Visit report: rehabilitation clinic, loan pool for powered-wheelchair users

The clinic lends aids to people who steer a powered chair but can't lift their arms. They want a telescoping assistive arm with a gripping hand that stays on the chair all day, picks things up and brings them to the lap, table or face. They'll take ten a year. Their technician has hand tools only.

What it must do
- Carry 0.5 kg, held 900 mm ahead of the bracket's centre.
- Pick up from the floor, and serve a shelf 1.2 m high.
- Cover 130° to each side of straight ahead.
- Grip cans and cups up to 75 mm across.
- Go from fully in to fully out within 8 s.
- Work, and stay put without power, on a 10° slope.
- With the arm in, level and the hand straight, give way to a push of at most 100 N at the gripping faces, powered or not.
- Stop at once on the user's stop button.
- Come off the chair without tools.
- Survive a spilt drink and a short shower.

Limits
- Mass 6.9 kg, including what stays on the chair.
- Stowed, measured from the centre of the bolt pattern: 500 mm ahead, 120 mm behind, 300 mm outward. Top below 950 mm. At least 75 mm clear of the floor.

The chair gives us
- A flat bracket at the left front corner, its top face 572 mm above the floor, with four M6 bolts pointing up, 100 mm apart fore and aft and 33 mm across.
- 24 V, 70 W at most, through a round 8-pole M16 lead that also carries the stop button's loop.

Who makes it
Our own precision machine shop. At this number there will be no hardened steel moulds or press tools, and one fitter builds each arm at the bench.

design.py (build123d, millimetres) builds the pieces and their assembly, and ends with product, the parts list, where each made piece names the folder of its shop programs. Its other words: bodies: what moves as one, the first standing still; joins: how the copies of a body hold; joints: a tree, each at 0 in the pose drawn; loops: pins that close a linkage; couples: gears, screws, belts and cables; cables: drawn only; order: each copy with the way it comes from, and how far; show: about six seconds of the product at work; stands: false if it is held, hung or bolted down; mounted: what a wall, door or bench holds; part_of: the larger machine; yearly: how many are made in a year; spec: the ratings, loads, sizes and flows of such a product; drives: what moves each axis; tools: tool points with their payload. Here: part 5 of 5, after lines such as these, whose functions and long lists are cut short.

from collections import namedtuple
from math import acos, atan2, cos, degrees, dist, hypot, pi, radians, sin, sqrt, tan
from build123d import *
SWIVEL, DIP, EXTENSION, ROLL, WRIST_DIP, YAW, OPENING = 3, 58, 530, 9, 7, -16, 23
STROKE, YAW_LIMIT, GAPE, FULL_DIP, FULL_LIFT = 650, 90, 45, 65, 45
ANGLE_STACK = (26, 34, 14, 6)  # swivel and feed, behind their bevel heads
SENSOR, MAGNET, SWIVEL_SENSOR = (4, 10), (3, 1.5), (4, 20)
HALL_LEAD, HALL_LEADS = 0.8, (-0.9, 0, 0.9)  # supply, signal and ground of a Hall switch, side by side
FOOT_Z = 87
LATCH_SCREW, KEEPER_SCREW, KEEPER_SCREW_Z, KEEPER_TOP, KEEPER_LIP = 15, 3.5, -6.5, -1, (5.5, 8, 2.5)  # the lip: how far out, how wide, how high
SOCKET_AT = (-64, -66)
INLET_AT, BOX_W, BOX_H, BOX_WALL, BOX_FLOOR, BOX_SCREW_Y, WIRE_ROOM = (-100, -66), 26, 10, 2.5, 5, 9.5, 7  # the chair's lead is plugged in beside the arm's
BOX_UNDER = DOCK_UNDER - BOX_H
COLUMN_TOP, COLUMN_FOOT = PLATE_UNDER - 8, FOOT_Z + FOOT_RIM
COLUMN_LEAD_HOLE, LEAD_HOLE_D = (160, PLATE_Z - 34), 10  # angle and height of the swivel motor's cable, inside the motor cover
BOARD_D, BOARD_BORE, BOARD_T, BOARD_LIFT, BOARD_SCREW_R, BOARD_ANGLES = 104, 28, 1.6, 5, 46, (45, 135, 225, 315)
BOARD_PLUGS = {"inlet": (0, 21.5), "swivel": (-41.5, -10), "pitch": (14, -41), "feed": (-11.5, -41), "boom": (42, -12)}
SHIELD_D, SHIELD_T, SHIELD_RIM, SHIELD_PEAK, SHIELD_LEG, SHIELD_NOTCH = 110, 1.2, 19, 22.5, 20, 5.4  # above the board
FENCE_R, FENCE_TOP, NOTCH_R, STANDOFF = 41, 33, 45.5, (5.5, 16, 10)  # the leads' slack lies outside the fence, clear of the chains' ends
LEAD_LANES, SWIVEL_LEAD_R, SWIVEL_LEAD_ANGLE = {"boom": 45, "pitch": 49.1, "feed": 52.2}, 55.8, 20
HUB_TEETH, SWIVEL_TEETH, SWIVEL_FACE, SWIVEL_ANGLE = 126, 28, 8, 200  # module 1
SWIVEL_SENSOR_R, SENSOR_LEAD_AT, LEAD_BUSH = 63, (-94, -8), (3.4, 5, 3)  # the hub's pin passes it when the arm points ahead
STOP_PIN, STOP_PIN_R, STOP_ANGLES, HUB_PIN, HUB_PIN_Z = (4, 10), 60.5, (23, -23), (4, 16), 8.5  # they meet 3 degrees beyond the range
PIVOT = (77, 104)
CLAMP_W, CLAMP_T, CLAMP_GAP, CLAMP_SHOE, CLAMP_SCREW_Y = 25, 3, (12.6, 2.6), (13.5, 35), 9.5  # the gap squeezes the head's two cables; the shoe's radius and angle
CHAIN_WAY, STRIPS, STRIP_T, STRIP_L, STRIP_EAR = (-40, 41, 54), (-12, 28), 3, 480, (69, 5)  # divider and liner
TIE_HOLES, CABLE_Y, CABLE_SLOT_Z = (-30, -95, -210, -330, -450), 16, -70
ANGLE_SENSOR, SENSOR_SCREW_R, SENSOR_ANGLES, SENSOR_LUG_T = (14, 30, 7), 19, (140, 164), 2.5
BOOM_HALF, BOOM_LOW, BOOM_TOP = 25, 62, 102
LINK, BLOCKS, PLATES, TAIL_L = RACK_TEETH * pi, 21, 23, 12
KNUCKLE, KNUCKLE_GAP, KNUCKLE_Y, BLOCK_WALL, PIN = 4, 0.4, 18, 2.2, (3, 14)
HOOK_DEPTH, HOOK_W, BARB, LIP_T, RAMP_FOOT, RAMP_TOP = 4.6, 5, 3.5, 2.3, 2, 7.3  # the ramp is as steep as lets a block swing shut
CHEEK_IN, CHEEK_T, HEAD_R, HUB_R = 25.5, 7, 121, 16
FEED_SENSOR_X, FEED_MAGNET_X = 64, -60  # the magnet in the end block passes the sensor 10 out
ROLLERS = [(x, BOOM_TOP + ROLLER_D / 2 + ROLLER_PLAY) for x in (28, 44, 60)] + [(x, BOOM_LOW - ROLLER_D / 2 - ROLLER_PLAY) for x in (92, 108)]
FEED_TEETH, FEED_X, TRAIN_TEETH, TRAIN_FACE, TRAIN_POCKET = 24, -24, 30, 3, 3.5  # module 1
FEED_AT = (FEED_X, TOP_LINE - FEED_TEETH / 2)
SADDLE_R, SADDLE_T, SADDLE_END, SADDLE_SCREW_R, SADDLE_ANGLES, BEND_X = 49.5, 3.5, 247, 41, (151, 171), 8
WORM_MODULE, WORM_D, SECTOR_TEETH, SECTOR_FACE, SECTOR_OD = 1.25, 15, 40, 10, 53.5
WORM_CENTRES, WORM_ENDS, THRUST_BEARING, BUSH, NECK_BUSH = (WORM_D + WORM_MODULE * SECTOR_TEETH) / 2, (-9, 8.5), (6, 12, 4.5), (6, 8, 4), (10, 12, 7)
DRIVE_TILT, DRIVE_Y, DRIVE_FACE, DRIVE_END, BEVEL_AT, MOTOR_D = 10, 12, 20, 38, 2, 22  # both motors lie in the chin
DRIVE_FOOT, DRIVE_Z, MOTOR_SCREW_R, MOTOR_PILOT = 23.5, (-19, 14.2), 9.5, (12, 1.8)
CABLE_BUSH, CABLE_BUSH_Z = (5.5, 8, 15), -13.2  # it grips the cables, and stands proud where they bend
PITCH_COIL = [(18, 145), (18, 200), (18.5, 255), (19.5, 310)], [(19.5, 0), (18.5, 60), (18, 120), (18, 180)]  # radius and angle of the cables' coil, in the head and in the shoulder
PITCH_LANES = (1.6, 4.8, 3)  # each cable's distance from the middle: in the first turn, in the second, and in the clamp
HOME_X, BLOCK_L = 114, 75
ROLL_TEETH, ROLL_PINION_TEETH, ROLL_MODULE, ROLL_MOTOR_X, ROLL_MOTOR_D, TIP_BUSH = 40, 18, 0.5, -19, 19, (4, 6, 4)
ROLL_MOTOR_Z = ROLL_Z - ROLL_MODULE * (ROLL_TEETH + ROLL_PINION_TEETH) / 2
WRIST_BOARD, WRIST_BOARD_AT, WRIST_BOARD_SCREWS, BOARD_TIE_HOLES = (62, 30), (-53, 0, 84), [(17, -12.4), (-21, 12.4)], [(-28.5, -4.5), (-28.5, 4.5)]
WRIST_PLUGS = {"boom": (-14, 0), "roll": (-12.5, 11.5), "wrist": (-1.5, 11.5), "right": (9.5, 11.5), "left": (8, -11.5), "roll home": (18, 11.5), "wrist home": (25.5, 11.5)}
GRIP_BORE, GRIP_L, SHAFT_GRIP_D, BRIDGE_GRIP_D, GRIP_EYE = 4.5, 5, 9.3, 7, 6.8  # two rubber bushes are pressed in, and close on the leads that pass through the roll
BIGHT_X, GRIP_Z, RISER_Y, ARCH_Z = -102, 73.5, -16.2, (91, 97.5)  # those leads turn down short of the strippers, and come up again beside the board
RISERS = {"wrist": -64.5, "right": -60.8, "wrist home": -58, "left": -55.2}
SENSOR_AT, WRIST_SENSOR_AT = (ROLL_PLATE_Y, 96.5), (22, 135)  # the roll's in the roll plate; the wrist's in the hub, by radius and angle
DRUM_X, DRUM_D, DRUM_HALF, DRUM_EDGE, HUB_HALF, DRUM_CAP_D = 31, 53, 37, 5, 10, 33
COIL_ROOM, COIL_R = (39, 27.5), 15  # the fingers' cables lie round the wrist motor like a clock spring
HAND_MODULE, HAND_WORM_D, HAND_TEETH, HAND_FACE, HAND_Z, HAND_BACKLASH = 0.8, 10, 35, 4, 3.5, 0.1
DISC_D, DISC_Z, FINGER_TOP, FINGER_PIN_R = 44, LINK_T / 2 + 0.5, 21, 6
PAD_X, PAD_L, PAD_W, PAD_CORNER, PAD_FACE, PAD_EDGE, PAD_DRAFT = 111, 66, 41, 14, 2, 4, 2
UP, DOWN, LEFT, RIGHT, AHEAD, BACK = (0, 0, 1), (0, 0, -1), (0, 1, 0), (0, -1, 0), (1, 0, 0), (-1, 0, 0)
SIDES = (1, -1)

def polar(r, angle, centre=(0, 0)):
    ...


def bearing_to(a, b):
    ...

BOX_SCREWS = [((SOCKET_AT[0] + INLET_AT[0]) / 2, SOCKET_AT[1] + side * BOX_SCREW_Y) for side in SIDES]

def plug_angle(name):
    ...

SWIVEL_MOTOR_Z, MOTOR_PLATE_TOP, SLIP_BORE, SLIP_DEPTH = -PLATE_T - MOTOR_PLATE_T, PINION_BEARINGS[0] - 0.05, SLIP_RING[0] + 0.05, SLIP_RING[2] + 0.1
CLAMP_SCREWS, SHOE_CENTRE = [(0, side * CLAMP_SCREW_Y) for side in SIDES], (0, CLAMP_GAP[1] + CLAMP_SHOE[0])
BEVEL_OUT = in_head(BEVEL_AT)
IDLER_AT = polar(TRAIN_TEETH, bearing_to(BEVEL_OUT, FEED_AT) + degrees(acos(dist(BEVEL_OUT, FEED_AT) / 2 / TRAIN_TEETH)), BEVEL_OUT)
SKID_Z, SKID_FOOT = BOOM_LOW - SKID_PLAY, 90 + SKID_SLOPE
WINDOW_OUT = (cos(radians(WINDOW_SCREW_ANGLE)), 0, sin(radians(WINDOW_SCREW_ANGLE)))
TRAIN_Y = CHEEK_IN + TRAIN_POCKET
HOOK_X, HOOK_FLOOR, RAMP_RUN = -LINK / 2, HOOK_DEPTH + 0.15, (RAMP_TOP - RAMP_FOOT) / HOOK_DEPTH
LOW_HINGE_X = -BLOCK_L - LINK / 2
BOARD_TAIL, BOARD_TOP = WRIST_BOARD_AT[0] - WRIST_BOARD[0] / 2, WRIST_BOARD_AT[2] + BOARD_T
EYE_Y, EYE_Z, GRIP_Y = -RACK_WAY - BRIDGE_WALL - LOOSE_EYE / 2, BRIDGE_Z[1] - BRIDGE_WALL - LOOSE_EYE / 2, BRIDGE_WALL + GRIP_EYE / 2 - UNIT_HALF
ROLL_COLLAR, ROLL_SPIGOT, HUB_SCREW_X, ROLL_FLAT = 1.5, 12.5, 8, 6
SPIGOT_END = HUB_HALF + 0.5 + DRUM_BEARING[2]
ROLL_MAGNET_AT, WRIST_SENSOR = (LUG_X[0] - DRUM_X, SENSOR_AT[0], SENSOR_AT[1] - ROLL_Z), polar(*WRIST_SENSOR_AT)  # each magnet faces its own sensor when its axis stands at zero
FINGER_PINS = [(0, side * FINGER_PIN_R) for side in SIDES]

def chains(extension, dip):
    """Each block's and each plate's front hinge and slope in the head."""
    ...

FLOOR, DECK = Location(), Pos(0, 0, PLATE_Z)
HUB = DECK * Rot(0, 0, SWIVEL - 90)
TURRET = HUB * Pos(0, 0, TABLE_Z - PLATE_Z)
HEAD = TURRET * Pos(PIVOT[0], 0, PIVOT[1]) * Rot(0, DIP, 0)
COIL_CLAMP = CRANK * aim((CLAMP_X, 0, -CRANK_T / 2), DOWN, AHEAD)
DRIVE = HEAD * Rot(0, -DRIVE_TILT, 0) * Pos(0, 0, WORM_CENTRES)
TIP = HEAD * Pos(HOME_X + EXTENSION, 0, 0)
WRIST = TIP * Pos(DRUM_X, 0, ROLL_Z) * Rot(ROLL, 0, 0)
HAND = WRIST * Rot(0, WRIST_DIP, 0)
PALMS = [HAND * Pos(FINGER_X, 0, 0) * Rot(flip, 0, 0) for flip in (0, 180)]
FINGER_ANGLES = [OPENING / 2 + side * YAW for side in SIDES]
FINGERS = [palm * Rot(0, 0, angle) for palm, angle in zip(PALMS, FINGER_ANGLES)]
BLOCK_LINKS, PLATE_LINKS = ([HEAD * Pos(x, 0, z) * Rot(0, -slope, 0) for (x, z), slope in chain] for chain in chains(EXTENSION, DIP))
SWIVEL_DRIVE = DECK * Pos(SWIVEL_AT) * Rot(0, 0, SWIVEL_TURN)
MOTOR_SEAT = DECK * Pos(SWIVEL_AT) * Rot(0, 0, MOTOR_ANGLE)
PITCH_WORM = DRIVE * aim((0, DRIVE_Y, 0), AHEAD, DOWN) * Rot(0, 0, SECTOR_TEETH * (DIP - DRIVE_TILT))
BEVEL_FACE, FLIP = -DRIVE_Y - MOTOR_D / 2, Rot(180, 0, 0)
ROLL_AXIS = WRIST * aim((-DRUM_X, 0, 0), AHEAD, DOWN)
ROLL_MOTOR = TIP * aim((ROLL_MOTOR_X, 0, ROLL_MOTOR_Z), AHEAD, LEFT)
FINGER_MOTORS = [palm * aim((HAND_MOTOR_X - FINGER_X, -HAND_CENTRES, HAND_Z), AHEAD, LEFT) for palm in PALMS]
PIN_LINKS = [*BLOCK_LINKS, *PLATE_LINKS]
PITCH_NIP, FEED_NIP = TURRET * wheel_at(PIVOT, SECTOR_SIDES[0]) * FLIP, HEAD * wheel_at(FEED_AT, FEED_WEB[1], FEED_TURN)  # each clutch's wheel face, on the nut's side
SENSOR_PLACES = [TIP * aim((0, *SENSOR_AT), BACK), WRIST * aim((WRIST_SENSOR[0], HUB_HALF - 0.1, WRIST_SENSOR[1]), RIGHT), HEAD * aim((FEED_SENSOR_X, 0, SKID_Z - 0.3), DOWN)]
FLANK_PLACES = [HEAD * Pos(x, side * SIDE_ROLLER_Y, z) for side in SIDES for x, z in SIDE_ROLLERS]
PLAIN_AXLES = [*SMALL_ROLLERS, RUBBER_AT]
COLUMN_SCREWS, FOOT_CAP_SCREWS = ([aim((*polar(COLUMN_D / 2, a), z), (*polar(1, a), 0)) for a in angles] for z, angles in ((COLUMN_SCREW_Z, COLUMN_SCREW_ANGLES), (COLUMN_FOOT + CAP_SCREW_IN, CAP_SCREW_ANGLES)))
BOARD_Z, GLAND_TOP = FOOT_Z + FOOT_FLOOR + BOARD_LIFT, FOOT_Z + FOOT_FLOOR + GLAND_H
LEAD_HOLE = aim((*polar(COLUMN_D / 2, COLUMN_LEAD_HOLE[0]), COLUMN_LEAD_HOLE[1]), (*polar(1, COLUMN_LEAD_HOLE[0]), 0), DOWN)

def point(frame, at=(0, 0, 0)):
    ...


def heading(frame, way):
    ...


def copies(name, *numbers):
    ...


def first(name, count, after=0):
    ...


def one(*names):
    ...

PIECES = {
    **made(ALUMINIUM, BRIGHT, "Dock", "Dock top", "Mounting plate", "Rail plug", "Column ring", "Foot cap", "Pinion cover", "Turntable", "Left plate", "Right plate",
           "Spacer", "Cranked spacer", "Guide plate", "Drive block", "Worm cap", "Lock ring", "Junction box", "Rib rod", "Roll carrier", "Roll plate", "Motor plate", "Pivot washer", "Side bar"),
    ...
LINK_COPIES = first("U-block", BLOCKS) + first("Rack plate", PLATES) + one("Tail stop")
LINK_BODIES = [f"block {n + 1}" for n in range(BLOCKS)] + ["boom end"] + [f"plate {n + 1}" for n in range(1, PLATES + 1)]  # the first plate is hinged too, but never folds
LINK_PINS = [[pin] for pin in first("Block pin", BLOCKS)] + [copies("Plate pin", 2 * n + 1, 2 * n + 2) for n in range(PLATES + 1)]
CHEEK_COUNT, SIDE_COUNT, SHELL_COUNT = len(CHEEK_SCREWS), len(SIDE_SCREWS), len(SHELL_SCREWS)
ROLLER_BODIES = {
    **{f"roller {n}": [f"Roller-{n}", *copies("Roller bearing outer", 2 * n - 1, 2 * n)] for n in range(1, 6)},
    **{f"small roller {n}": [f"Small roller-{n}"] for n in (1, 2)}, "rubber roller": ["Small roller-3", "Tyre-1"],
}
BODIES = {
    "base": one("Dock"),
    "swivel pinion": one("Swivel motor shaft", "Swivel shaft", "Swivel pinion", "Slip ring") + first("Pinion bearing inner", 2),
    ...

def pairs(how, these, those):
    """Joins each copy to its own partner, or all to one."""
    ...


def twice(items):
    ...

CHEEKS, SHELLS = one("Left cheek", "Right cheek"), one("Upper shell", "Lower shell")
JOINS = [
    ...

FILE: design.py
    *pairs("press", one("Roll bearing inner", "Tail bearing inner"), one("Roll shaft")), *pairs("glue", first("Home sensor", 2) + one("Wrist hub"), one("Roll plate", "Wrist hub", "Roll shaft")),
    *pairs("glue", one("Drive hub"), one("Wrist motor shaft")), *pairs("press", one("Shaft grip", "Bridge grip"), one("Roll shaft", "Lead bridge")),
    *pairs("press", first("Drum bearing inner", 2), one("Wrist hub")), *pairs("press", first("Finger bearing outer", 2), SHELLS),
    *pairs("press", first("Tip bearing inner", 2) + first("Neck bearing inner", 2), 2 * first("Finger worm", 2)), *pairs("press", first("Shell pin", 2), SHELLS[:1]),
    *pairs("press", first("Finger bearing inner", 2), first("Finger wheel", 2)), *pairs("press", first("Finger pin", 4), twice(first("Finger wheel", 2))),
    # The inserts are melted in
    *pairs("press", first("Chin insert", 2), one("Chin")), *pairs("press", first("Shell insert", SHELL_COUNT), SHELLS[:1]),
    *pairs("glue", one("Finger axle"), one("Finger wheel")), *pairs("glue", first("Magnet", 3), one("Wrist hub", "Upper shell", "End block")), *pairs("glue", first("Pad", 2), first("Finger", 2)),
]


def joint(name, on, moves, frame, axis, span=None, kind="hinge", **more):
    return {"name": name, "type": kind, "on": on, "moves": moves, "at": point(frame), "axis": heading(frame, axis), **({"range": span} if span else {}), **more}


def about(limit, now):
    return [-limit - now, limit - now]


AXES = ("swivel", "pitch", "extend", "roll", "wrist pitch", "yaw", "grip")


def folds(extension, dip):
    """How far each link of the chains is folded against the one ahead."""
    slopes = [[0] + [slope for _, slope in chain] for chain in chains(extension, dip)]
    return [b - a for line in slopes for a, b in zip(line, line[1:])]


DRAWN_FOLDS, FOLD_LIMITS = folds(EXTENSION, DIP), [(0, 45)] * BLOCKS + [(-2, 50)] * PLATES + [(-2, 85)]
AHEAD_OF = ["boom end", *LINK_BODIES[:BLOCKS - 1], "boom end", *LINK_BODIES[BLOCKS:-1]]
JOINTS = [
    joint("swivel", "base", "turret", DECK, UP, about(150, SWIVEL)),
    joint("pitch", "turret", "head", HEAD, RIGHT, [DIP - FULL_DIP, DIP + FULL_LIFT]),
    joint("extend", "head", "boom end", HEAD * Pos(BLOCK_L, 0, (BOOM_LOW + BOOM_TOP) / 2), AHEAD, [-EXTENSION, STROKE - EXTENSION], "slide"),  # the rollers guide the closed chains, and these carry the boom's end
    joint("roll", "boom end", "wrist", ROLL_AXIS, UP, about(150, ROLL)),
    joint("wrist pitch", "wrist", "hand", WRIST, LEFT, about(100, WRIST_DIP)),
    # Yaw is counted at the left finger, and its range is that of the wide open hand: whatever the grip, both fingers stop short of the drum.
    joint("yaw", "hand", "left finger", PALMS[0], UP, about(YAW_LIMIT, FINGER_ANGLES[0] - GAPE / 2)),
    joint("grip", "left finger", "right finger", PALMS[0], DOWN, [-OPENING, GAPE - OPENING]),
    joint("right wheel", "hand", "right wheel", PALMS[1], UP),
    joint("swivel pinion", "base", "swivel pinion", SWIVEL_DRIVE, UP),
    joint("pitch worm", "head", "pitch worm", PITCH_WORM, UP),
    *[joint(name, "head", name, HEAD * Pos(x, y, z), LEFT) for name, (x, z), y in
      (("feed pinion", FEED_AT, 0), ("idler", IDLER_AT, -TRAIN_Y), ("feed motor", BEVEL_OUT, BEVEL_FACE))],
    *[joint(name, "head", name, HEAD * Pos(x, 0, z), LEFT) for name, (x, z) in zip(ROLLER_BODIES, ROLLERS + PLAIN_AXLES)],
    *[joint(f"side roller {n}", "head", f"side roller {n}", place, UP) for n, place in enumerate(FLANK_PLACES, 1)],
    joint("roll pinion", "boom end", "roll pinion", ROLL_MOTOR, UP),
    *[joint(f"{side} worm", "hand", f"{side} worm", frame, UP) for side, frame in zip(("left", "right"), FINGER_MOTORS)],
    *[joint(body, ahead, body, frame, RIGHT, [round(limit - fold, 3) for limit in limits], limp=True)
      for body, ahead, frame, fold, limits in zip(LINK_BODIES, AHEAD_OF, PIN_LINKS, DRAWN_FOLDS, FOLD_LIMITS) if body != ahead],
]
LOOPS = [
    {"between": ["right finger", "right wheel"], "at": point(FINGERS[1], (*FINGER_PINS[0], DISC_Z + 3)), "axis": heading(FINGERS[1], UP)},  # the pin that drives the finger
    # The hooks tie both chains into one beam. Only the foremost is listed, which opens last, in the innermost 16 of the stroke; the others open in turn behind the roller box
    {"between": ["boom end", "block 1"], "at": point(PLATE_LINKS[0], (HOOK_X, 0, -KNUCKLE - LIP_T)), "axis": heading(HEAD, RIGHT)},
]
IN_MESH = 1 + int((HOME_X + EXTENSION - BLOCK_L - FEED_X) / LINK)


def couple(follows, drive, ratio, *between):
    return {"follows": follows, "drive": drive, "ratio": ratio, "between": list(between)}


COUPLES = [
    couple("swivel pinion", "swivel", -HUB_TEETH / SWIVEL_TEETH, "Swivel pinion-1", "Swivel hub-1"),
    couple("pitch worm", "pitch", -SECTOR_TEETH, "Pitch worm-1", "Worm sector-1"),
    couple("feed pinion", "extend", degrees(2 / FEED_TEETH), "Feed pinion-1", f"Rack plate-{IN_MESH}"),  # each plate in turn is the rack
    couple("idler", "feed pinion", -1, "Idler-1", "Feed gear-2"),
    couple("feed motor", "idler", -1, "Feed gear-1", "Idler-1"),
    couple("roll pinion", "roll", -ROLL_TEETH / ROLL_PINION_TEETH, "Roll pinion-1", "Roll gear-1"),
    couple("left worm", "yaw", -HAND_TEETH, "Finger worm-1", "Finger wheel-1"),
    couple("right worm", "right wheel", -HAND_TEETH, "Finger worm-2", "Finger wheel-2"),
]


def drive(name, motor_name, rated, peak, speed, n=1, **more):
    return {"joint": name, "by": [f"{motor_name}-{n}", f"{motor_name} shaft-{n}"], "rated": rated, "peak": peak, "speed": speed, **more}


# Motor torque x gearhead x last stage x efficiency. Swivel: 15 mNm x 231 x 4.5 x 0.55 = 8.6 N m. Pitch: 15 mNm x 83 x 40 x 0.32 = 15.9 N m. Feed: 16 mNm x 111 x 0.58 / 12 mm = 86 N.
# Roll: 3.7 mNm x 326 x 2.22 x 0.57 = 1.5 N m, which is 0.71 N m at the gearhead. Wrist: 7.5 mNm x 690 x 0.49 = 2.5 N m.
# Finger: 0.11 N m at the gearhead x 35 x 0.4 = 1.5 N m, at 15 of its 27 degrees a second; then the worm holds. Its peak is what the driver's current limit allows.
# Without power the pitch is held by its worm, and roll and wrist by their gearheads, which take 1.4 N m or more to turn backward.
DRIVES = [
    drive("swivel", "Swivel motor", 6, 8.5, 30, brake=True), drive("pitch", "Pitch motor", 15.5, 18, 20), drive("extend", "Feed motor", 60, 65, 100, brake=True),
    drive("roll", "Roll motor", 1.5, 1.9, 45), drive("wrist pitch", "Wrist motor", 2, 2.7, 45),
    drive("yaw", "Finger motor", 1.5, 2.2, 27), drive("grip", "Finger motor", 1.5, 2.2, 27, 2, **{"with": "yaw"}),
]


def put(items, frame=FLOOR, way=UP, travel=30, **more):
    return {"put": items, "from": heading(frame, way), "travel": travel, **more}


def group(name, start, *steps):
    return {"group": name, "steps": [{"put": start}, *steps]}


def unit(name, n=1):
    return [f"{name}-{n}", f"{name} shaft-{n}"]


def rings(name, *numbers):
    return [f"{name} {ring}-{n}" for n in numbers or (1,) for ring in ("outer", "inner")]


def from_sides(name, count, frame, travel=25):
    return [put(first(name, count), frame, LEFT, travel), put(first(name, count, count), frame, RIGHT, travel)]


def chain_steps(start, stop, way, swing=0):
    """Link after link, then the pins."""
    swung = lambda link: {"turn": {"at": point(link), "axis": heading(link, RIGHT), "angle": swing}} if swing else {}
    return [*[put([LINK_COPIES[n]], PIN_LINKS[n], way, 30, **swung(PIN_LINKS[n])) for n in range(start, stop)],
            *[put([pins[k] for pins in LINK_PINS[start:stop]], HEAD, side, 55) for k, side in enumerate((LEFT, RIGHT)[:len(LINK_PINS[start])])]]


def clutch_steps(name, wheel, nip, *keying):
    """The nut is turned down until the wheel slips at its torque."""
    return [put([f"{name} lining-1"], nip, UP, 60), put(one(wheel), nip, UP, 60), put([f"{name} lining-2"], nip, UP, 50), *keying,
            *[put(one(f"{name} {part}"), nip, UP, 50) for part in ("ring", "spring", "nut")]]


# The hooks and the saddle are sprayed with a dry PTFE film before the chains are laid in.
# The cables are laid as each part goes in. Those of wrist and hand are plugged in on the bench; the boom cable is drawn out of the end block to its plug, and its loop takes it back.
# The head's cables are wound round the pitch clutch, and clamped to the cranked spacer before it goes in. The roll's leads get their plugs' housings after threading, and are gripped untwisted, with the roll at zero.
# The four leads hang 150 out of the column: they are plugged into the main board before its shield goes on, and their slack lets the foot out again for the fuse.
ORDER = [
    {"put": one("Dock")}, put(one("Dock top")), put(first("Dock screw", 2), way=DOWN), put(first("Top screw", 2)),
    group("box", one("Junction box"), put(one("Socket", "Inlet"), way=DOWN)), put(["@box"], way=DOWN), put(first("Box screw", 2), way=DOWN),
    group("ring", one("Swivel ring"), put(first("Stop pin", 2))), group("hub", one("Swivel hub"), put(one("Hub pin"), HUB, RIGHT)),
    group("rail", one("Rail"), put(first("Rail plug", 2), way=BACK)),
    group("pinion shaft", one("Swivel shaft"), put(rings("Pinion bearing", 1), way=DOWN), put(rings("Pinion bearing", 2))), group("pinion", one("Swivel pinion"), put(one("Slip ring"))),
    group("swivel drive", one("Motor plate"), put(unit("Swivel motor"), way=DOWN), put(first("Swivel motor screw", 3))),
    group("swivel", one("Mounting plate"), put(rings("Swivel bearing")), put(["@pinion shaft"], way=DOWN, travel=45), put(["@ring"]),
          put(one("Column ring"), way=DOWN, travel=80), put(first("Ring screw", 6), way=DOWN), put(["@hub"], travel=45), put(one("Lock ring"), way=DOWN, travel=50),
          put(first("Lock screw", 6), way=DOWN, travel=50), put(["@pinion"]), put(one("Lead bush")), put(one("Swivel sensor"), way=BACK, travel=10), put(one("Pinion cover")), put(first("Cover screw", 2), way=DOWN),
          put(["@swivel drive"], way=DOWN), put(first("Motor plate screw", 2), way=DOWN), *from_sides("Keeper", 1, FLOOR), *from_sides("Keeper screw", 2, FLOOR),
          put(one("Turntable")), put(first("Table screw", 8)), put(first("Foot pin", 4)), put(["@rail"], way=AHEAD), put(first("Rail screw", 2), way=DOWN)),
    put(["@swivel"], way=AHEAD, travel=120),
    *[{"put": [f"Latch {part}-{n}" for part in ("base", "bail", "lever")], "path": [[0, 0, KEEPER_LIP[2] + 0.5], [0, side * 25, 0]]} for n, side in enumerate(SIDES, 1)],
    *from_sides("Latch screw", 2, FLOOR), *from_sides("Side bar", 1, FLOOR), *from_sides("Bar screw", 3, FLOOR),
    put(first("Chain strip", 2), travel=STRIP_L + 10),
    group("feed clutch", one("Feed shaft"), *clutch_steps("Feed", "Feed pinion", FEED_NIP)),
    group("boom", one("End block"), put(["Magnet-3"], TIP, DOWN), *chain_steps(BLOCKS, len(LINK_COPIES), UP), put(["@feed clutch"], HEAD, DOWN), put(one("Plate guide"), HEAD, (0.6, 0, -1), 20),
          put(["Feed gear-2"], HEAD, RIGHT), *chain_steps(0, BLOCKS, (-1, 0, -1), 25)),
    group("worm cap", one("Worm cap"), put(one("Bush"), DRIVE, AHEAD, 10)),
    group("drive", one("Drive block"), put(one("Cable bush"), DRIVE, AHEAD), put(one("Neck bush"), DRIVE, BACK, 40), put(unit("Pitch motor"), DRIVE, AHEAD, 40),
          put(first("Pitch motor screw", 4), DRIVE, BACK, 45), put(one("Pitch worm"), DRIVE, BACK, 40), put(rings("Thrust bearing"), DRIVE, BACK), put(["@worm cap"], DRIVE, BACK),
          put(first("Cap screw", 4), DRIVE, BACK), put(unit("Feed motor"), DRIVE, BACK, 125), put(one("Motor set screw"), DRIVE, DOWN), put(["Feed gear-1"], HEAD, RIGHT)),
    group("pivot", one("Pivot shaft"), *clutch_steps("Pitch", "Worm sector", PITCH_NIP, put(one("Sector pin"), PITCH_NIP, AHEAD))),
    *[group(f"roller {n}", [f"Roller-{n}"], put(rings("Roller bearing", 2 * n - 1), HEAD, RIGHT), put(rings("Roller bearing", 2 * n), HEAD, LEFT), put([f"Roller axle-{n}"], HEAD, LEFT, 60)) for n in range(1, 6)],
    *[group(f"side roller {n}", [f"Side roller-{n}"], put([f"Side roller pin-{n}"], HEAD)) for n in range(1, 5)],
    group("rubber roller", ["Small roller-3"], put(one("Tyre"), HEAD, LEFT, 55)),
    group("nose", one("Nose"), *from_sides("Nose pin", 2, HEAD), put(one("Window"), HEAD), put(first("Window screw", 4), HEAD, WINDOW_OUT)),
    group("left cheek", CHEEKS[:1], put(rings("Pivot bearing", 1), HEAD, RIGHT), put(rings("End bearing"), HEAD, RIGHT), put(["@side roller 1"], HEAD, RIGHT), put(["@side roller 2"], HEAD, RIGHT)),
    group("chin", one("Chin"), *from_sides("Chin insert", 1, HEAD)),
    group("works", ["@pivot"], put(["@drive"], DRIVE, UP, 40), put(["@chin"], HEAD, (0.45, 0, -0.9))),
    group("head", CHEEKS[1:], put(rings("Pivot bearing", 2), HEAD, LEFT), put(rings("Feed bearing"), HEAD, LEFT), put(["@side roller 3"], HEAD, LEFT), put(["@side roller 4"], HEAD, LEFT),
          put(one("Idler"), HEAD, LEFT), put(one("Idler post"), HEAD, LEFT), put(one("Idler screw"), HEAD, RIGHT), put(one("Angle sensor", "Angle sensor rotor"), HEAD, LEFT),
          put(first("Angle sensor screw", 2), HEAD, LEFT), put(["@works"], HEAD, LEFT, 85), put(one("Saddle"), HEAD, LEFT, 70), put(["Home sensor-3"], HEAD),
          put(["@boom"], HEAD, LEFT, 85), put(first("Plain axle", 3) + ["Roller axle-6"], HEAD, LEFT, 70), put(first("Small roller", 2), HEAD, LEFT, 65), put(["@rubber roller"], HEAD, LEFT, 65),
          *[put([f"@roller {n}"], HEAD, LEFT, 65) for n in range(1, 6)], put(["@nose"], HEAD, LEFT, 70), put(one("Hood"), HEAD, LEFT, 70),
          put(first("Cheek screw", CHEEK_COUNT, CHEEK_COUNT) + first("Saddle screw", 2, 2), HEAD, RIGHT), put(["@left cheek"], HEAD, LEFT), put(first("Cheek screw", CHEEK_COUNT) + first("Saddle screw", 2), HEAD, LEFT)),
    group("ribs", ["Chain rib-2"], put(first("Rib rod", 2), HEAD, LEFT, 40), put(["Chain rib-1"], HEAD, LEFT, 40)),
    group("cranked spacer", one("Cranked spacer"), put(one("Coil clamp"), COIL_CLAMP), put(first("Coil clamp screw", 2), COIL_CLAMP)),
    group("shoulder", one("Right plate"), put(["@head", "@ribs"], HEAD, LEFT), put(one("Cross tie", "Guide plate", "Spacer"), HEAD, LEFT, 80), put(["@cranked spacer"], TURRET, (1, 0, -1), 40),
          put(one("Left plate"), HEAD, LEFT), *from_sides("Side screw", SIDE_COUNT, HEAD),
          *[step for name in ("Tie screw", "Pivot washer", "Pivot screw", "Pivot cap", "Ear screw") for step in from_sides(name, 1, HEAD)]),
    put(["@shoulder"], travel=40), put(first("Foot screw", 6), way=DOWN),
    group("roll plate", one("Roll plate"), put(rings("Roll bearing"), TIP, BACK), put(one("Tip bush"), TIP, BACK), put(one("Home sensor"), TIP, AHEAD)),
    group("roll gear", one("Roll gear"), put(["Slip ring-2"], TIP, AHEAD)), group("roll shaft", one("Roll shaft"), put(["@roll gear"], TIP, BACK)),
    group("roll unit", one("Roll carrier"), put(["Bush-2"] + one("Roll plate pin", "Roll stop"), TIP, AHEAD), put(rings("Tail bearing"), TIP, AHEAD), put(unit("Roll motor"), TIP, BACK, 75),
          put(first("Roll motor screw", 2), TIP, AHEAD), put(one("Roll pinion"), TIP, AHEAD), put(["@roll shaft"], TIP, AHEAD), put(["@roll plate"], TIP, AHEAD), put(first("Roll plate screw", 4), TIP, AHEAD),
          put(one("Wrist board"), TIP), put(one("Lead bridge"), TIP, BACK), put(first("Wrist board screw", 2), TIP)),
    group("flange", one("Drive flange"), put(one("Wrist slip ring"), WRIST, RIGHT), put(one("Drive hub"), WRIST, RIGHT)),
    group("wrist", one("Wrist hub"), put(one("Magnet"), WRIST, BACK), put(["Home sensor-2"], WRIST, LEFT), put(rings("Drum bearing", 1), WRIST, LEFT), put(rings("Drum bearing", 2), WRIST, RIGHT), put(unit("Wrist motor"), WRIST, LEFT, 55),
          put(first("Wrist motor screw", 6), WRIST, RIGHT), put(["@flange"], WRIST, RIGHT)),
    *[group(f"finger drive {n}", [f"Finger worm-{n}"], put(rings("Tip bearing", n), HAND, AHEAD), put([f"Worm nut-{n}"], HAND, AHEAD), put(rings("Neck bearing", n), HAND, BACK),
            put(unit("Finger motor", n), HAND, BACK)) for n in (1, 2)],
    *[group(f"finger gears {n + 1}", [f"Finger wheel-{n + 1}"], put(rings("Finger bearing", n + 1), palm), put(copies("Finger pin", 2 * n + 1, 2 * n + 2), palm),
            put([f"@finger drive {n + 1}"], palm, RIGHT)) for n, palm in enumerate(PALMS)],
    group("upper hand", SHELLS[:1], put(first("Shell insert", SHELL_COUNT), HAND, DOWN), put(first("Shell pin", 2), HAND, DOWN), put(["Magnet-2"], HAND, RIGHT, 10),
          put(["@finger gears 1"], HAND, DOWN), put(["@finger gears 2"], HAND, DOWN), put(one("Finger axle"), HAND, UP, 45)),
    *[group(f"finger {n}", [f"Finger-{n}"], put([f"Pad-{n}"], finger, RIGHT)) for n, finger in enumerate(FINGERS, 1)],
    group("tip", ["@roll unit"], put(one("Shaft grip"), TIP, AHEAD), put(["@wrist"], WRIST, AHEAD), put(one("Hub screw"), WRIST, DOWN), *from_sides("Drum cap", 1, HAND),
          put(["@upper hand"], HAND, UP, 50), put(SHELLS[1:], HAND, DOWN, 40), put(first("Shell screw", SHELL_COUNT), HAND, DOWN),
          *[step for n, finger in enumerate(FINGERS, 1) for step in (put([f"@finger {n}"], finger, UP, 55), put([f"Finger washer-{n}"], finger), put([f"Finger screw-{n}"], finger))],
          put(one("Bridge grip"), TIP, BACK)),
    put(["@tip"], TIP, AHEAD, 120), put(first("Carrier screw", 4), TIP, DOWN), *from_sides("Flank screw", 1, TIP),
    put(one("Column"), way=DOWN, travel=COLUMN_TOP - COLUMN_FOOT), put(one("Grommet"), LEAD_HOLE, travel=6),
    *[put([f"Column screw-{n}"], place, travel=8) for n, place in enumerate(COLUMN_SCREWS, 1)],
    put(one("Motor cover"), way=DOWN, travel=50), put(first("Motor cover screw", 2), way=DOWN, travel=40),
    group("foot", one("Foot cap"), put(one("Gland")), put(first("Board spacer", 4)), put(one("Main board")), put(first("Standoff", 4)), put(one("Drip shield")), put(first("Shield screw", 4))),
    put(["@foot"], way=DOWN, travel=45), *[put([f"Foot cap screw-{n}"], place, travel=10) for n, place in enumerate(FOOT_CAP_SCREWS, 1)],
    put(one("Plug"), way=DOWN),
]


def reach(start, end, seconds):
    low, high = sorted((start[2], end[2]))
    marks = [e for e in (BEND_X - HOME_X - LOW_HINGE_X + k * LINK / 4 for k in range(4 * PLATES)) if low + 1 < e < high - 1]
    shares = [*sorted((e - start[2]) / (end[2] - start[2]) for e in marks), 1]
    moves = []
    for before, share in zip([0, *shares], shares):
        pose = [a + share * (b - a) for a, b in zip(start, end)]
        move = {name: (value - drawn) * (-1 if name == "pitch" else 1) for name, value, drawn in zip(AXES, pose, AT_FLOOR)}
        move |= {body: fold - drawn for body, fold, drawn in zip(LINK_BODIES, folds(pose[2], pose[1]), DRAWN_FOLDS) if body != "boom end"}
        moves.append({"move": {name: round(value, 3) for name, value in move.items()}, "seconds": round(seconds * (share - before), 4), "steady": True})
    return moves


AT_FLOOR = (SWIVEL, DIP, EXTENSION, ROLL, WRIST_DIP, YAW, OPENING)
POSES = [(AT_FLOOR, 0), ((SWIVEL, DIP, EXTENSION, ROLL, WRIST_DIP, YAW + 10, 43), 0.5), (AT_FLOOR, 0.5), ((SWIVEL, 45, 400, 0, 20, YAW, OPENING), 1),
         ((-55, -5, 120, 0, 5, YAW, OPENING), 2.2), ((-55, -5, 120, 0, 5, -55, OPENING), 0.6), ((-55, -5, 120, 70, -25, -55, OPENING), 0.7), ((-55, -5, 120, 0, 5, 10, 43), 0.8)]
SHOW = [move for (start, _), (end, seconds) in zip(POSES, POSES[1:]) for move in reach(start, end, seconds)]


def cable(d, *stops, finish="black rubber"):
    return {"d": d, "finish": finish, "through": [[body, point(frame, at), heading(frame, way)] for body, frame, at, way in stops]}


def round_the_column(r, angle, z, way=1, rise=0):
    return (*polar(r, angle), z), (*polar(way, angle + 90), rise)


def down_the_column(name, y, d):
    """Tied down the front strip. From its foot a loop runs round the gutter and back to the shield's notch; it rolls by half of the swivel's turn, and lets the foot out."""
    x, r, lower, notch = STRIPS[1] + STRIP_T / 2 + d / 2 + 0.2, LEAD_LANES[name], BOARD_Z + BOARD_T + SHIELD_RIM + 1.6 + d / 2, plug_angle(name)
    upper, tie = lower + (36 if name == "boom" else 42), bearing_to((0, 0), (x, y)) + SWIVEL - 90
    bight = (LOOP_SPARE + abs(tie - SWIVEL - notch) + tie + notch) / 2 + 150 / 2
    arch = 3 * d
    legs = [[start + (bight - start) * k / 3 for k in range(4)] for start in (tie + 25, notch + degrees(arch / r))]
    return [*[("turret", TURRET, (x, y, z), DOWN) for z in TIE_HOLES[2:]], *[("turret", FLOOR, *round_the_column(r, a, upper)) for a in legs[0][:-1]],
            ("base", FLOOR, *round_the_column(r, bight, upper)), ("base", FLOOR, (*polar(r, bight + degrees((upper - lower) / 2 / r)), (upper + lower) / 2), DOWN),
            *[("base", FLOOR, *round_the_column(r, a, lower, -1)) for a in legs[1][:0:-1]], ("base", FLOOR, *round_the_column(r, legs[1][0], lower + arch, -1)),
            ("base", FLOOR, (*polar(NOTCH_R, notch), lower), DOWN), ("base", FLOOR, (*BOARD_PLUGS[name], BOARD_Z + 8), DOWN)]


def motor_tail(side):
    return "head", DRIVE, (DRIVE_FACE + 61, side * 4.5, -3), (-1, -side * 0.25, -0.5)


def round_about(r, angle, y, centre=(0, 0), way=1):
    """A place on a circle in the side view, and the way along it."""
    (x, z), (dx, dz) = polar(r, angle, centre), polar(way, angle + 90)
    return (x, y, z), (dx, 0, dz)

def head_motor_cable(side, name):
    """From the motor's tail through the bush, a turn and a half round the pitch clutch, under the coil clamp, and down through the turntable.
    Only bush and clamp hold it: between them the whole coil is free, and opens like a clock spring as the head lifts."""
    (y, beside, clamped), (shoe, sweep) = (side * lane for lane in PITCH_LANES), CLAMP_SHOE
    return cable(3, motor_tail(side), ("head", DRIVE, (60, y, -11), BACK), ("head", DRIVE, (DRIVE_END + 2, y, CABLE_BUSH_Z), BACK), ("head", DRIVE, (WORM_ENDS[1], y, CABLE_BUSH_Z), BACK),
                 *[("head", HEAD, *round_about(r, angle, y)) for r, angle in PITCH_COIL[0]], *[("turret", TURRET, *round_about(r, angle, beside, PIVOT)) for r, angle in PITCH_COIL[1]],
                 ("turret", COIL_CLAMP, *round_about(shoe + 1.6, 270 - sweep - 10, -beside, SHOE_CENTRE)), ("turret", COIL_CLAMP, (0, -clamped, CLAMP_GAP[1] / 2), (1, side * 0.12, 0)),
                 ("turret", TURRET, (40.3, y, 50), (-0.3, 0, -1)), ("turret", TURRET, (36, 2 * y, -5), DOWN),
                 ("turret", TURRET, (31.2, side * CABLE_Y, TIE_HOLES[1]), DOWN), *down_the_column(name, side * CABLE_Y, 3))


def wrist_plug(name, off=0):
    """A lead's end on the wrist board."""
    x, y = WRIST_PLUGS[name]
    return WRIST_BOARD_AT[0] + x + off, y, WRIST_BOARD_AT[2] + BOARD_T + 4.5


def through_the_roll(name, off, y, z):
    """From its plug over the wrist board and down its right edge, back through the bridge's grip, up round a bight, and forward through the loose eye and the hollow shaft; y and z are its place in the bundle.
    Only the two grips hold it, in the bridge and in the shaft's front end: it twists over the whole way between them."""
    plug, riser, r = wrist_plug(name, off), (RISERS[name] + off, RISER_Y), (EYE_Z - GRIP_Z) / 2
    arch = [(plug, UP), (((plug[0] + riser[0]) / 2, (plug[1] + RISER_Y) / 2, ARCH_Z[1]), (riser[0] - plug[0], RISER_Y - plug[1], 0)), ((*riser, ARCH_Z[0]), DOWN), ((*riser, WRIST_BOARD_AT[2]), DOWN)]
    bight = [round_about(r + z, angle, EYE_Y + y, (BIGHT_X, GRIP_Z + r), -1) for angle in range(270, 89, -45)]
    way = [*arch, ((BOARD_TAIL + GRIP_L / 2, GRIP_Y + y, GRIP_Z - z), BACK), *bight, ((BOARD_TAIL - GRIP_L / 2, EYE_Y + y, EYE_Z + z), (1, 0.14, 0.08))]
    return [*[("boom end", TIP, at, toward) for at, toward in way], ("wrist", WRIST, (ROLL_SPIGOT - DRUM_X - 1, y, z), AHEAD)]


def past_the_motor(angle):
    """From the hollow shaft into the drum's left end."""
    x, level = polar(12.3, angle)
    return [("wrist", WRIST, (x, y, level), LEFT) for y in (7, SPIGOT_END - 1)]


def round_the_motor(y):
    """A turn and a quarter, which close up or open as the wrist bends."""
    coil = [(polar(COIL_R, a), polar(1, a - 90), y + 4.2 * (135 - a) / 360, "wrist" if a > -135 else "hand") for a in range(135, -316, -90)]
    return [(body, WRIST if body == "wrist" else HAND, (x, at, z), (dx, 0.04, dz)) for (x, z), (dx, dz), at, body in coil]


# The boom cable hangs in the blocks' channel as a loop, whose bottom rolls down by half of the stroke; it rises to the divider, and leaves through its slot.
ROLLING_LOOP = [((12.5, 4, PIVOT[1]), DOWN), ((12.5, CABLE_Y, -155), DOWN), ((2.5, 0, -175), (-0.6, -1, 0)), ((-7.8, -CABLE_Y, -155), UP), ((-7.8, -CABLE_Y, TIE_HOLES[1]), UP),
                ((-8, 3, CABLE_SLOT_Z), LEFT), ((-10.7, 24, CABLE_SLOT_Z), LEFT), ((-11, 40, CABLE_SLOT_Z - 25), (0.3, 0, -1)), ((22, 35, -135), (1, -0.5, -1)), ((36, CABLE_Y, -165), (0, -0.6, -1))]
LOOP_SPARE = 60  # degrees of each gutter loop that are left at the ends of the swivel's range
SWIVEL_TAIL, SWIVEL_AXIS_Z, RIM_Z = MOTOR_D / 2 + sum(ANGLE_STACK[:2]) - 5, SWIVEL_MOTOR_Z - MOTOR_D / 2, FOOT_Z + 19.2

# Supply: 24 V, 5 A fused, from the chair's batteries through the junction box and the outer cable, which also carries the RS-485 bus and the loop of the user's stop button.
# The main board makes 5 V, 1 A for the logic, encoders and sensors of both boards, which stays on in a stop. The stop loop holds two relays in series in; the controller reads the loop and both contacts.
# Only after a reset does it switch the precharge on (122 ohms into 940 uF, with no load: 0.4 s), then close the relays, and last switch the wrist's 12 V, 2 A converter on.
# Behind the relays lie 24 V for the three big motors (drivers that measure their current, and limit it to 0.64, 1.4 and 0.95 A) and the brakes of swivel and feed (0.15 A each).
# The controller stops an axis that takes more current than weight and friction explain. Each of the three has one cable, whose spare cores go on from the motor's tail to the axis's sensor:
# the swivel's inductive switch, the pitch's angle sensor, and the feed's Hall switch.
# The boom cable takes 12 V, 5 V and the bus to the wrist board: drivers that limit and measure 0.33 A (roll), 0.75 A (the wrist's three phases) and 0.47 A (each finger), encoders, and a Hall switch
# each for roll and wrist. Counts are stored when the supply falls. After a slip or a lost count each axis finds its own switch, of which there is one in its range; the fingers meet and stop against the drum.
# Each motor's and sensor's cable has all its cores in one sheath; only the Hall switches have three single leads each.
# The pitch and feed cables are high-flex robot cable; the seven leads through the roll are fine-stranded and rated for torsion, and lie loose side by side.
CABLES = [
    *[cable(1.5, ("base", FLOOR, (INLET_AT[0], INLET_AT[1] + y, BOX_UNDER + 8), UP), ("base", FLOOR, (BOX_SCREWS[0][0], INLET_AT[1] + y, BOX_UNDER + 14), AHEAD),
            ("base", FLOOR, (SOCKET_AT[0], SOCKET_AT[1] + y, BOX_UNDER + 8), DOWN)) for y in (-4.5, -1.5, 1.5, 4.5)],
    cable(13, ("base", FLOOR, (*SOCKET_AT, BOX_UNDER - 50), DOWN), ("base", FLOOR, (-55, -65, FOOT_Z + 305), (0.1, 0, -1)), ("base", FLOOR, (-31, -65, FOOT_Z + 165), (0.2, 0, -1)),
          ("base", FLOOR, (17, -68, FOOT_Z + 24), (0.45, 0.05, -1)), ("base", FLOOR, (24, -25, FOOT_Z - 40), (-0.5, 0.85, 0)), ("base", FLOOR, (0, 0, FOOT_Z), UP), ("base", FLOOR, (0, 0, GLAND_TOP), UP)),
    *[cable(1.5, ("base", FLOOR, (x, 0, GLAND_TOP), UP), ("base", FLOOR, (x, 11, GLAND_TOP + 6), LEFT), ("base", FLOOR, (x, BOARD_PLUGS["inlet"][1], BOARD_Z + 11), DOWN)) for x in (-4.5, -1.5, 1.5, 4.5)],
    # The swivel's lead goes from the motor cover into the column and winds half round its wall; its slack lies on the foot cap's rim, under the shield.
    cable(4, ("base", MOTOR_SEAT, (SWIVEL_TAIL, -MOTOR_D / 2, SWIVEL_AXIS_Z), (-0.5, -1, 0)), ("base", LEAD_HOLE, (0, 0, 2), DOWN), ("base", LEAD_HOLE, (0, 0, -3), (0.1, 0, -1)),
          ("base", FLOOR, (*polar(47, COLUMN_LEAD_HOLE[0]), COLUMN_LEAD_HOLE[1] - 14), DOWN), ("base", FLOOR, (*polar(52, COLUMN_LEAD_HOLE[0] + 3), COLUMN_LEAD_HOLE[1] - 45), DOWN),
          *[("base", FLOOR, *round_the_column(SWIVEL_LEAD_R, COLUMN_LEAD_HOLE[0] + a, COLUMN_LEAD_HOLE[1] - 55 - 1.5 * a, 1, -1.5)) for a in range(25, 210, 35)],
          ("base", FLOOR, (*polar(SWIVEL_LEAD_R, SWIVEL_LEAD_ANGLE), RIM_Z + 45), DOWN), ("base", FLOOR, (*polar(SWIVEL_LEAD_R, SWIVEL_LEAD_ANGLE), RIM_Z + 11), DOWN),
          *[("base", FLOOR, *round_the_column(SWIVEL_LEAD_R, SWIVEL_LEAD_ANGLE + a, RIM_Z)) for a in range(14, 150, 32)],
          ("base", FLOOR, *round_the_column(48, plug_angle("swivel") - 14, RIM_Z + 5)), ("base", FLOOR, (*BOARD_PLUGS["swivel"], BOARD_Z + 10), (0.3, -1, -1))),
    cable(3, ("base", DECK, (-SWIVEL_SENSOR_R - SWIVEL_SENSOR[1], 0, HUB_PIN_Z), BACK), ("base", DECK, (*SENSOR_LEAD_AT, 0), DOWN), ("base", DECK, (*SENSOR_LEAD_AT, -8), DOWN),
          ("base", MOTOR_SEAT, (40, 16, SWIVEL_AXIS_Z), AHEAD), ("base", MOTOR_SEAT, (SWIVEL_TAIL - 10, 16, SWIVEL_AXIS_Z), AHEAD), ("base", MOTOR_SEAT, (SWIVEL_TAIL, MOTOR_D / 2, SWIVEL_AXIS_Z), (1, -1, 0))),
    head_motor_cable(1, "pitch"), head_motor_cable(-1, "feed"),
    cable(1.5, motor_tail(1), ("head", DRIVE, (62, 0, CABLE_BUSH_Z), BACK), *[("head", DRIVE, (s, 0, CABLE_BUSH_Z - 2.1), BACK) for s in (DRIVE_END + 2, DRIVE_FOOT + 1)],
          ("head", DRIVE, (DRIVE_FOOT - 6.5, -7, CABLE_BUSH_Z - 2.1), (-0.3, -1, 0)), ("head", DRIVE, (9, ANGLE_SENSOR[2] - CHEEK_IN, -23), (-0.3, -1, -0.3))),
    *[cable(HALL_LEAD, ("head", HEAD, (FEED_SENSOR_X, off, SKID_Z - 0.3 - SENSOR[1]), DOWN), ("head", DRIVE, (DRIVE_FACE + 58, off, 0), (1, 0, -0.6)),
            ("head", DRIVE, (DRIVE_FACE + 70 + off, -4.2, -1), (1, -1, 0))) for off in HALL_LEADS],
    cable(5, *[("boom end", TIP, (WRIST_BOARD_AT[0] + x, 0, WRIST_BOARD_AT[2] + BOARD_T + 2.5), BACK) for x in (WRIST_PLUGS["boom"][0] - 2, -WRIST_BOARD[0] / 2)],
          *[(body, link, (-LINK / 2, 0, 8.5), BACK) for body, link in zip(LINK_BODIES[1:BLOCKS], BLOCK_LINKS[1:])],
          *[("turret", TURRET, at, way) for at, way in ROLLING_LOOP], *down_the_column("boom", 0, 5)),
    *[cable(2, ("boom end", TIP, (x, 6, ROLL_MOTOR_Z), LEFT), ("boom end", TIP, (x, 16.2, WRIST_BOARD_AT[2]), UP), ("boom end", TIP, (-73, 14, z), AHEAD), ("boom end", TIP, wrist_plug("roll", off), (1, 0, -1)))
      for x, z, off in ((-81, 90, -2), (-83.5, 92.3, 2))],
    *[cable(HALL_LEAD, *[("boom end", TIP, (x, SENSOR_AT[0], SENSOR_AT[1] - off), BACK) for x in (-SENSOR[1], ROLL_MOTOR_X - 6)], ("boom end", TIP, wrist_plug("roll home", off), DOWN)) for off in HALL_LEADS],
    *[cable(HALL_LEAD, *through_the_roll("wrist home", off, *polar(2, valley)),
            ("wrist", WRIST, (WRIST_SENSOR[0] + off, -4, 7), (0, -0.3, 1)), ("wrist", SENSOR_PLACES[1], (off, 0, SENSOR[1]), DOWN)) for off, valley in zip(HALL_LEADS, (180, 90, 0))],
    *[cable(2, *through_the_roll("wrist", 1.2 * side, side, -1), *past_the_motor(angle), ("wrist", WRIST, (-12.2, 27, z), LEFT), ("wrist", WRIST, (-7.5, 33, z), AHEAD))
      for side, angle, z in ((-1, 196, -3.3), (1, 185, -1.1))],
    cable(2, *through_the_roll("right", 0, -1, 1), *past_the_motor(175), *round_the_motor(19.3), ("hand", HAND, (20, 23, -1), (1, -0.2, -0.5))),
    cable(2, *through_the_roll("left", 0, 1, 1), *past_the_motor(164), *round_the_motor(17.2),
          ("hand", HAND, (22, 21, 4.2), AHEAD), ("hand", HAND, (30.6, 12, 4), RIGHT), ("hand", HAND, (30.6, -13, 3), RIGHT)),
]

product = {
    "name": "Wheelchair arm with a chain boom",
    "yearly": 10,
    "pieces": PIECES,
    "bodies": BODIES,
    "joins": JOINS,
    "joints": JOINTS,
    "loops": LOOPS,
    "couples": COUPLES,
    "drives": DRIVES,
    "tools": [{"on": "Finger-1", "at": point(PALMS[0], (PAD_X, 0, 0)), "payload_kg": 0.5}],
    "cables": CABLES,
    "order": ORDER,
    "show": SHOW,
    "stands": False,
    "mounted": one("Dock"),
    "part_of": "powered wheelchair",
    "spec": {"grams": 6900, "volts": 24, "watts": 70},
}
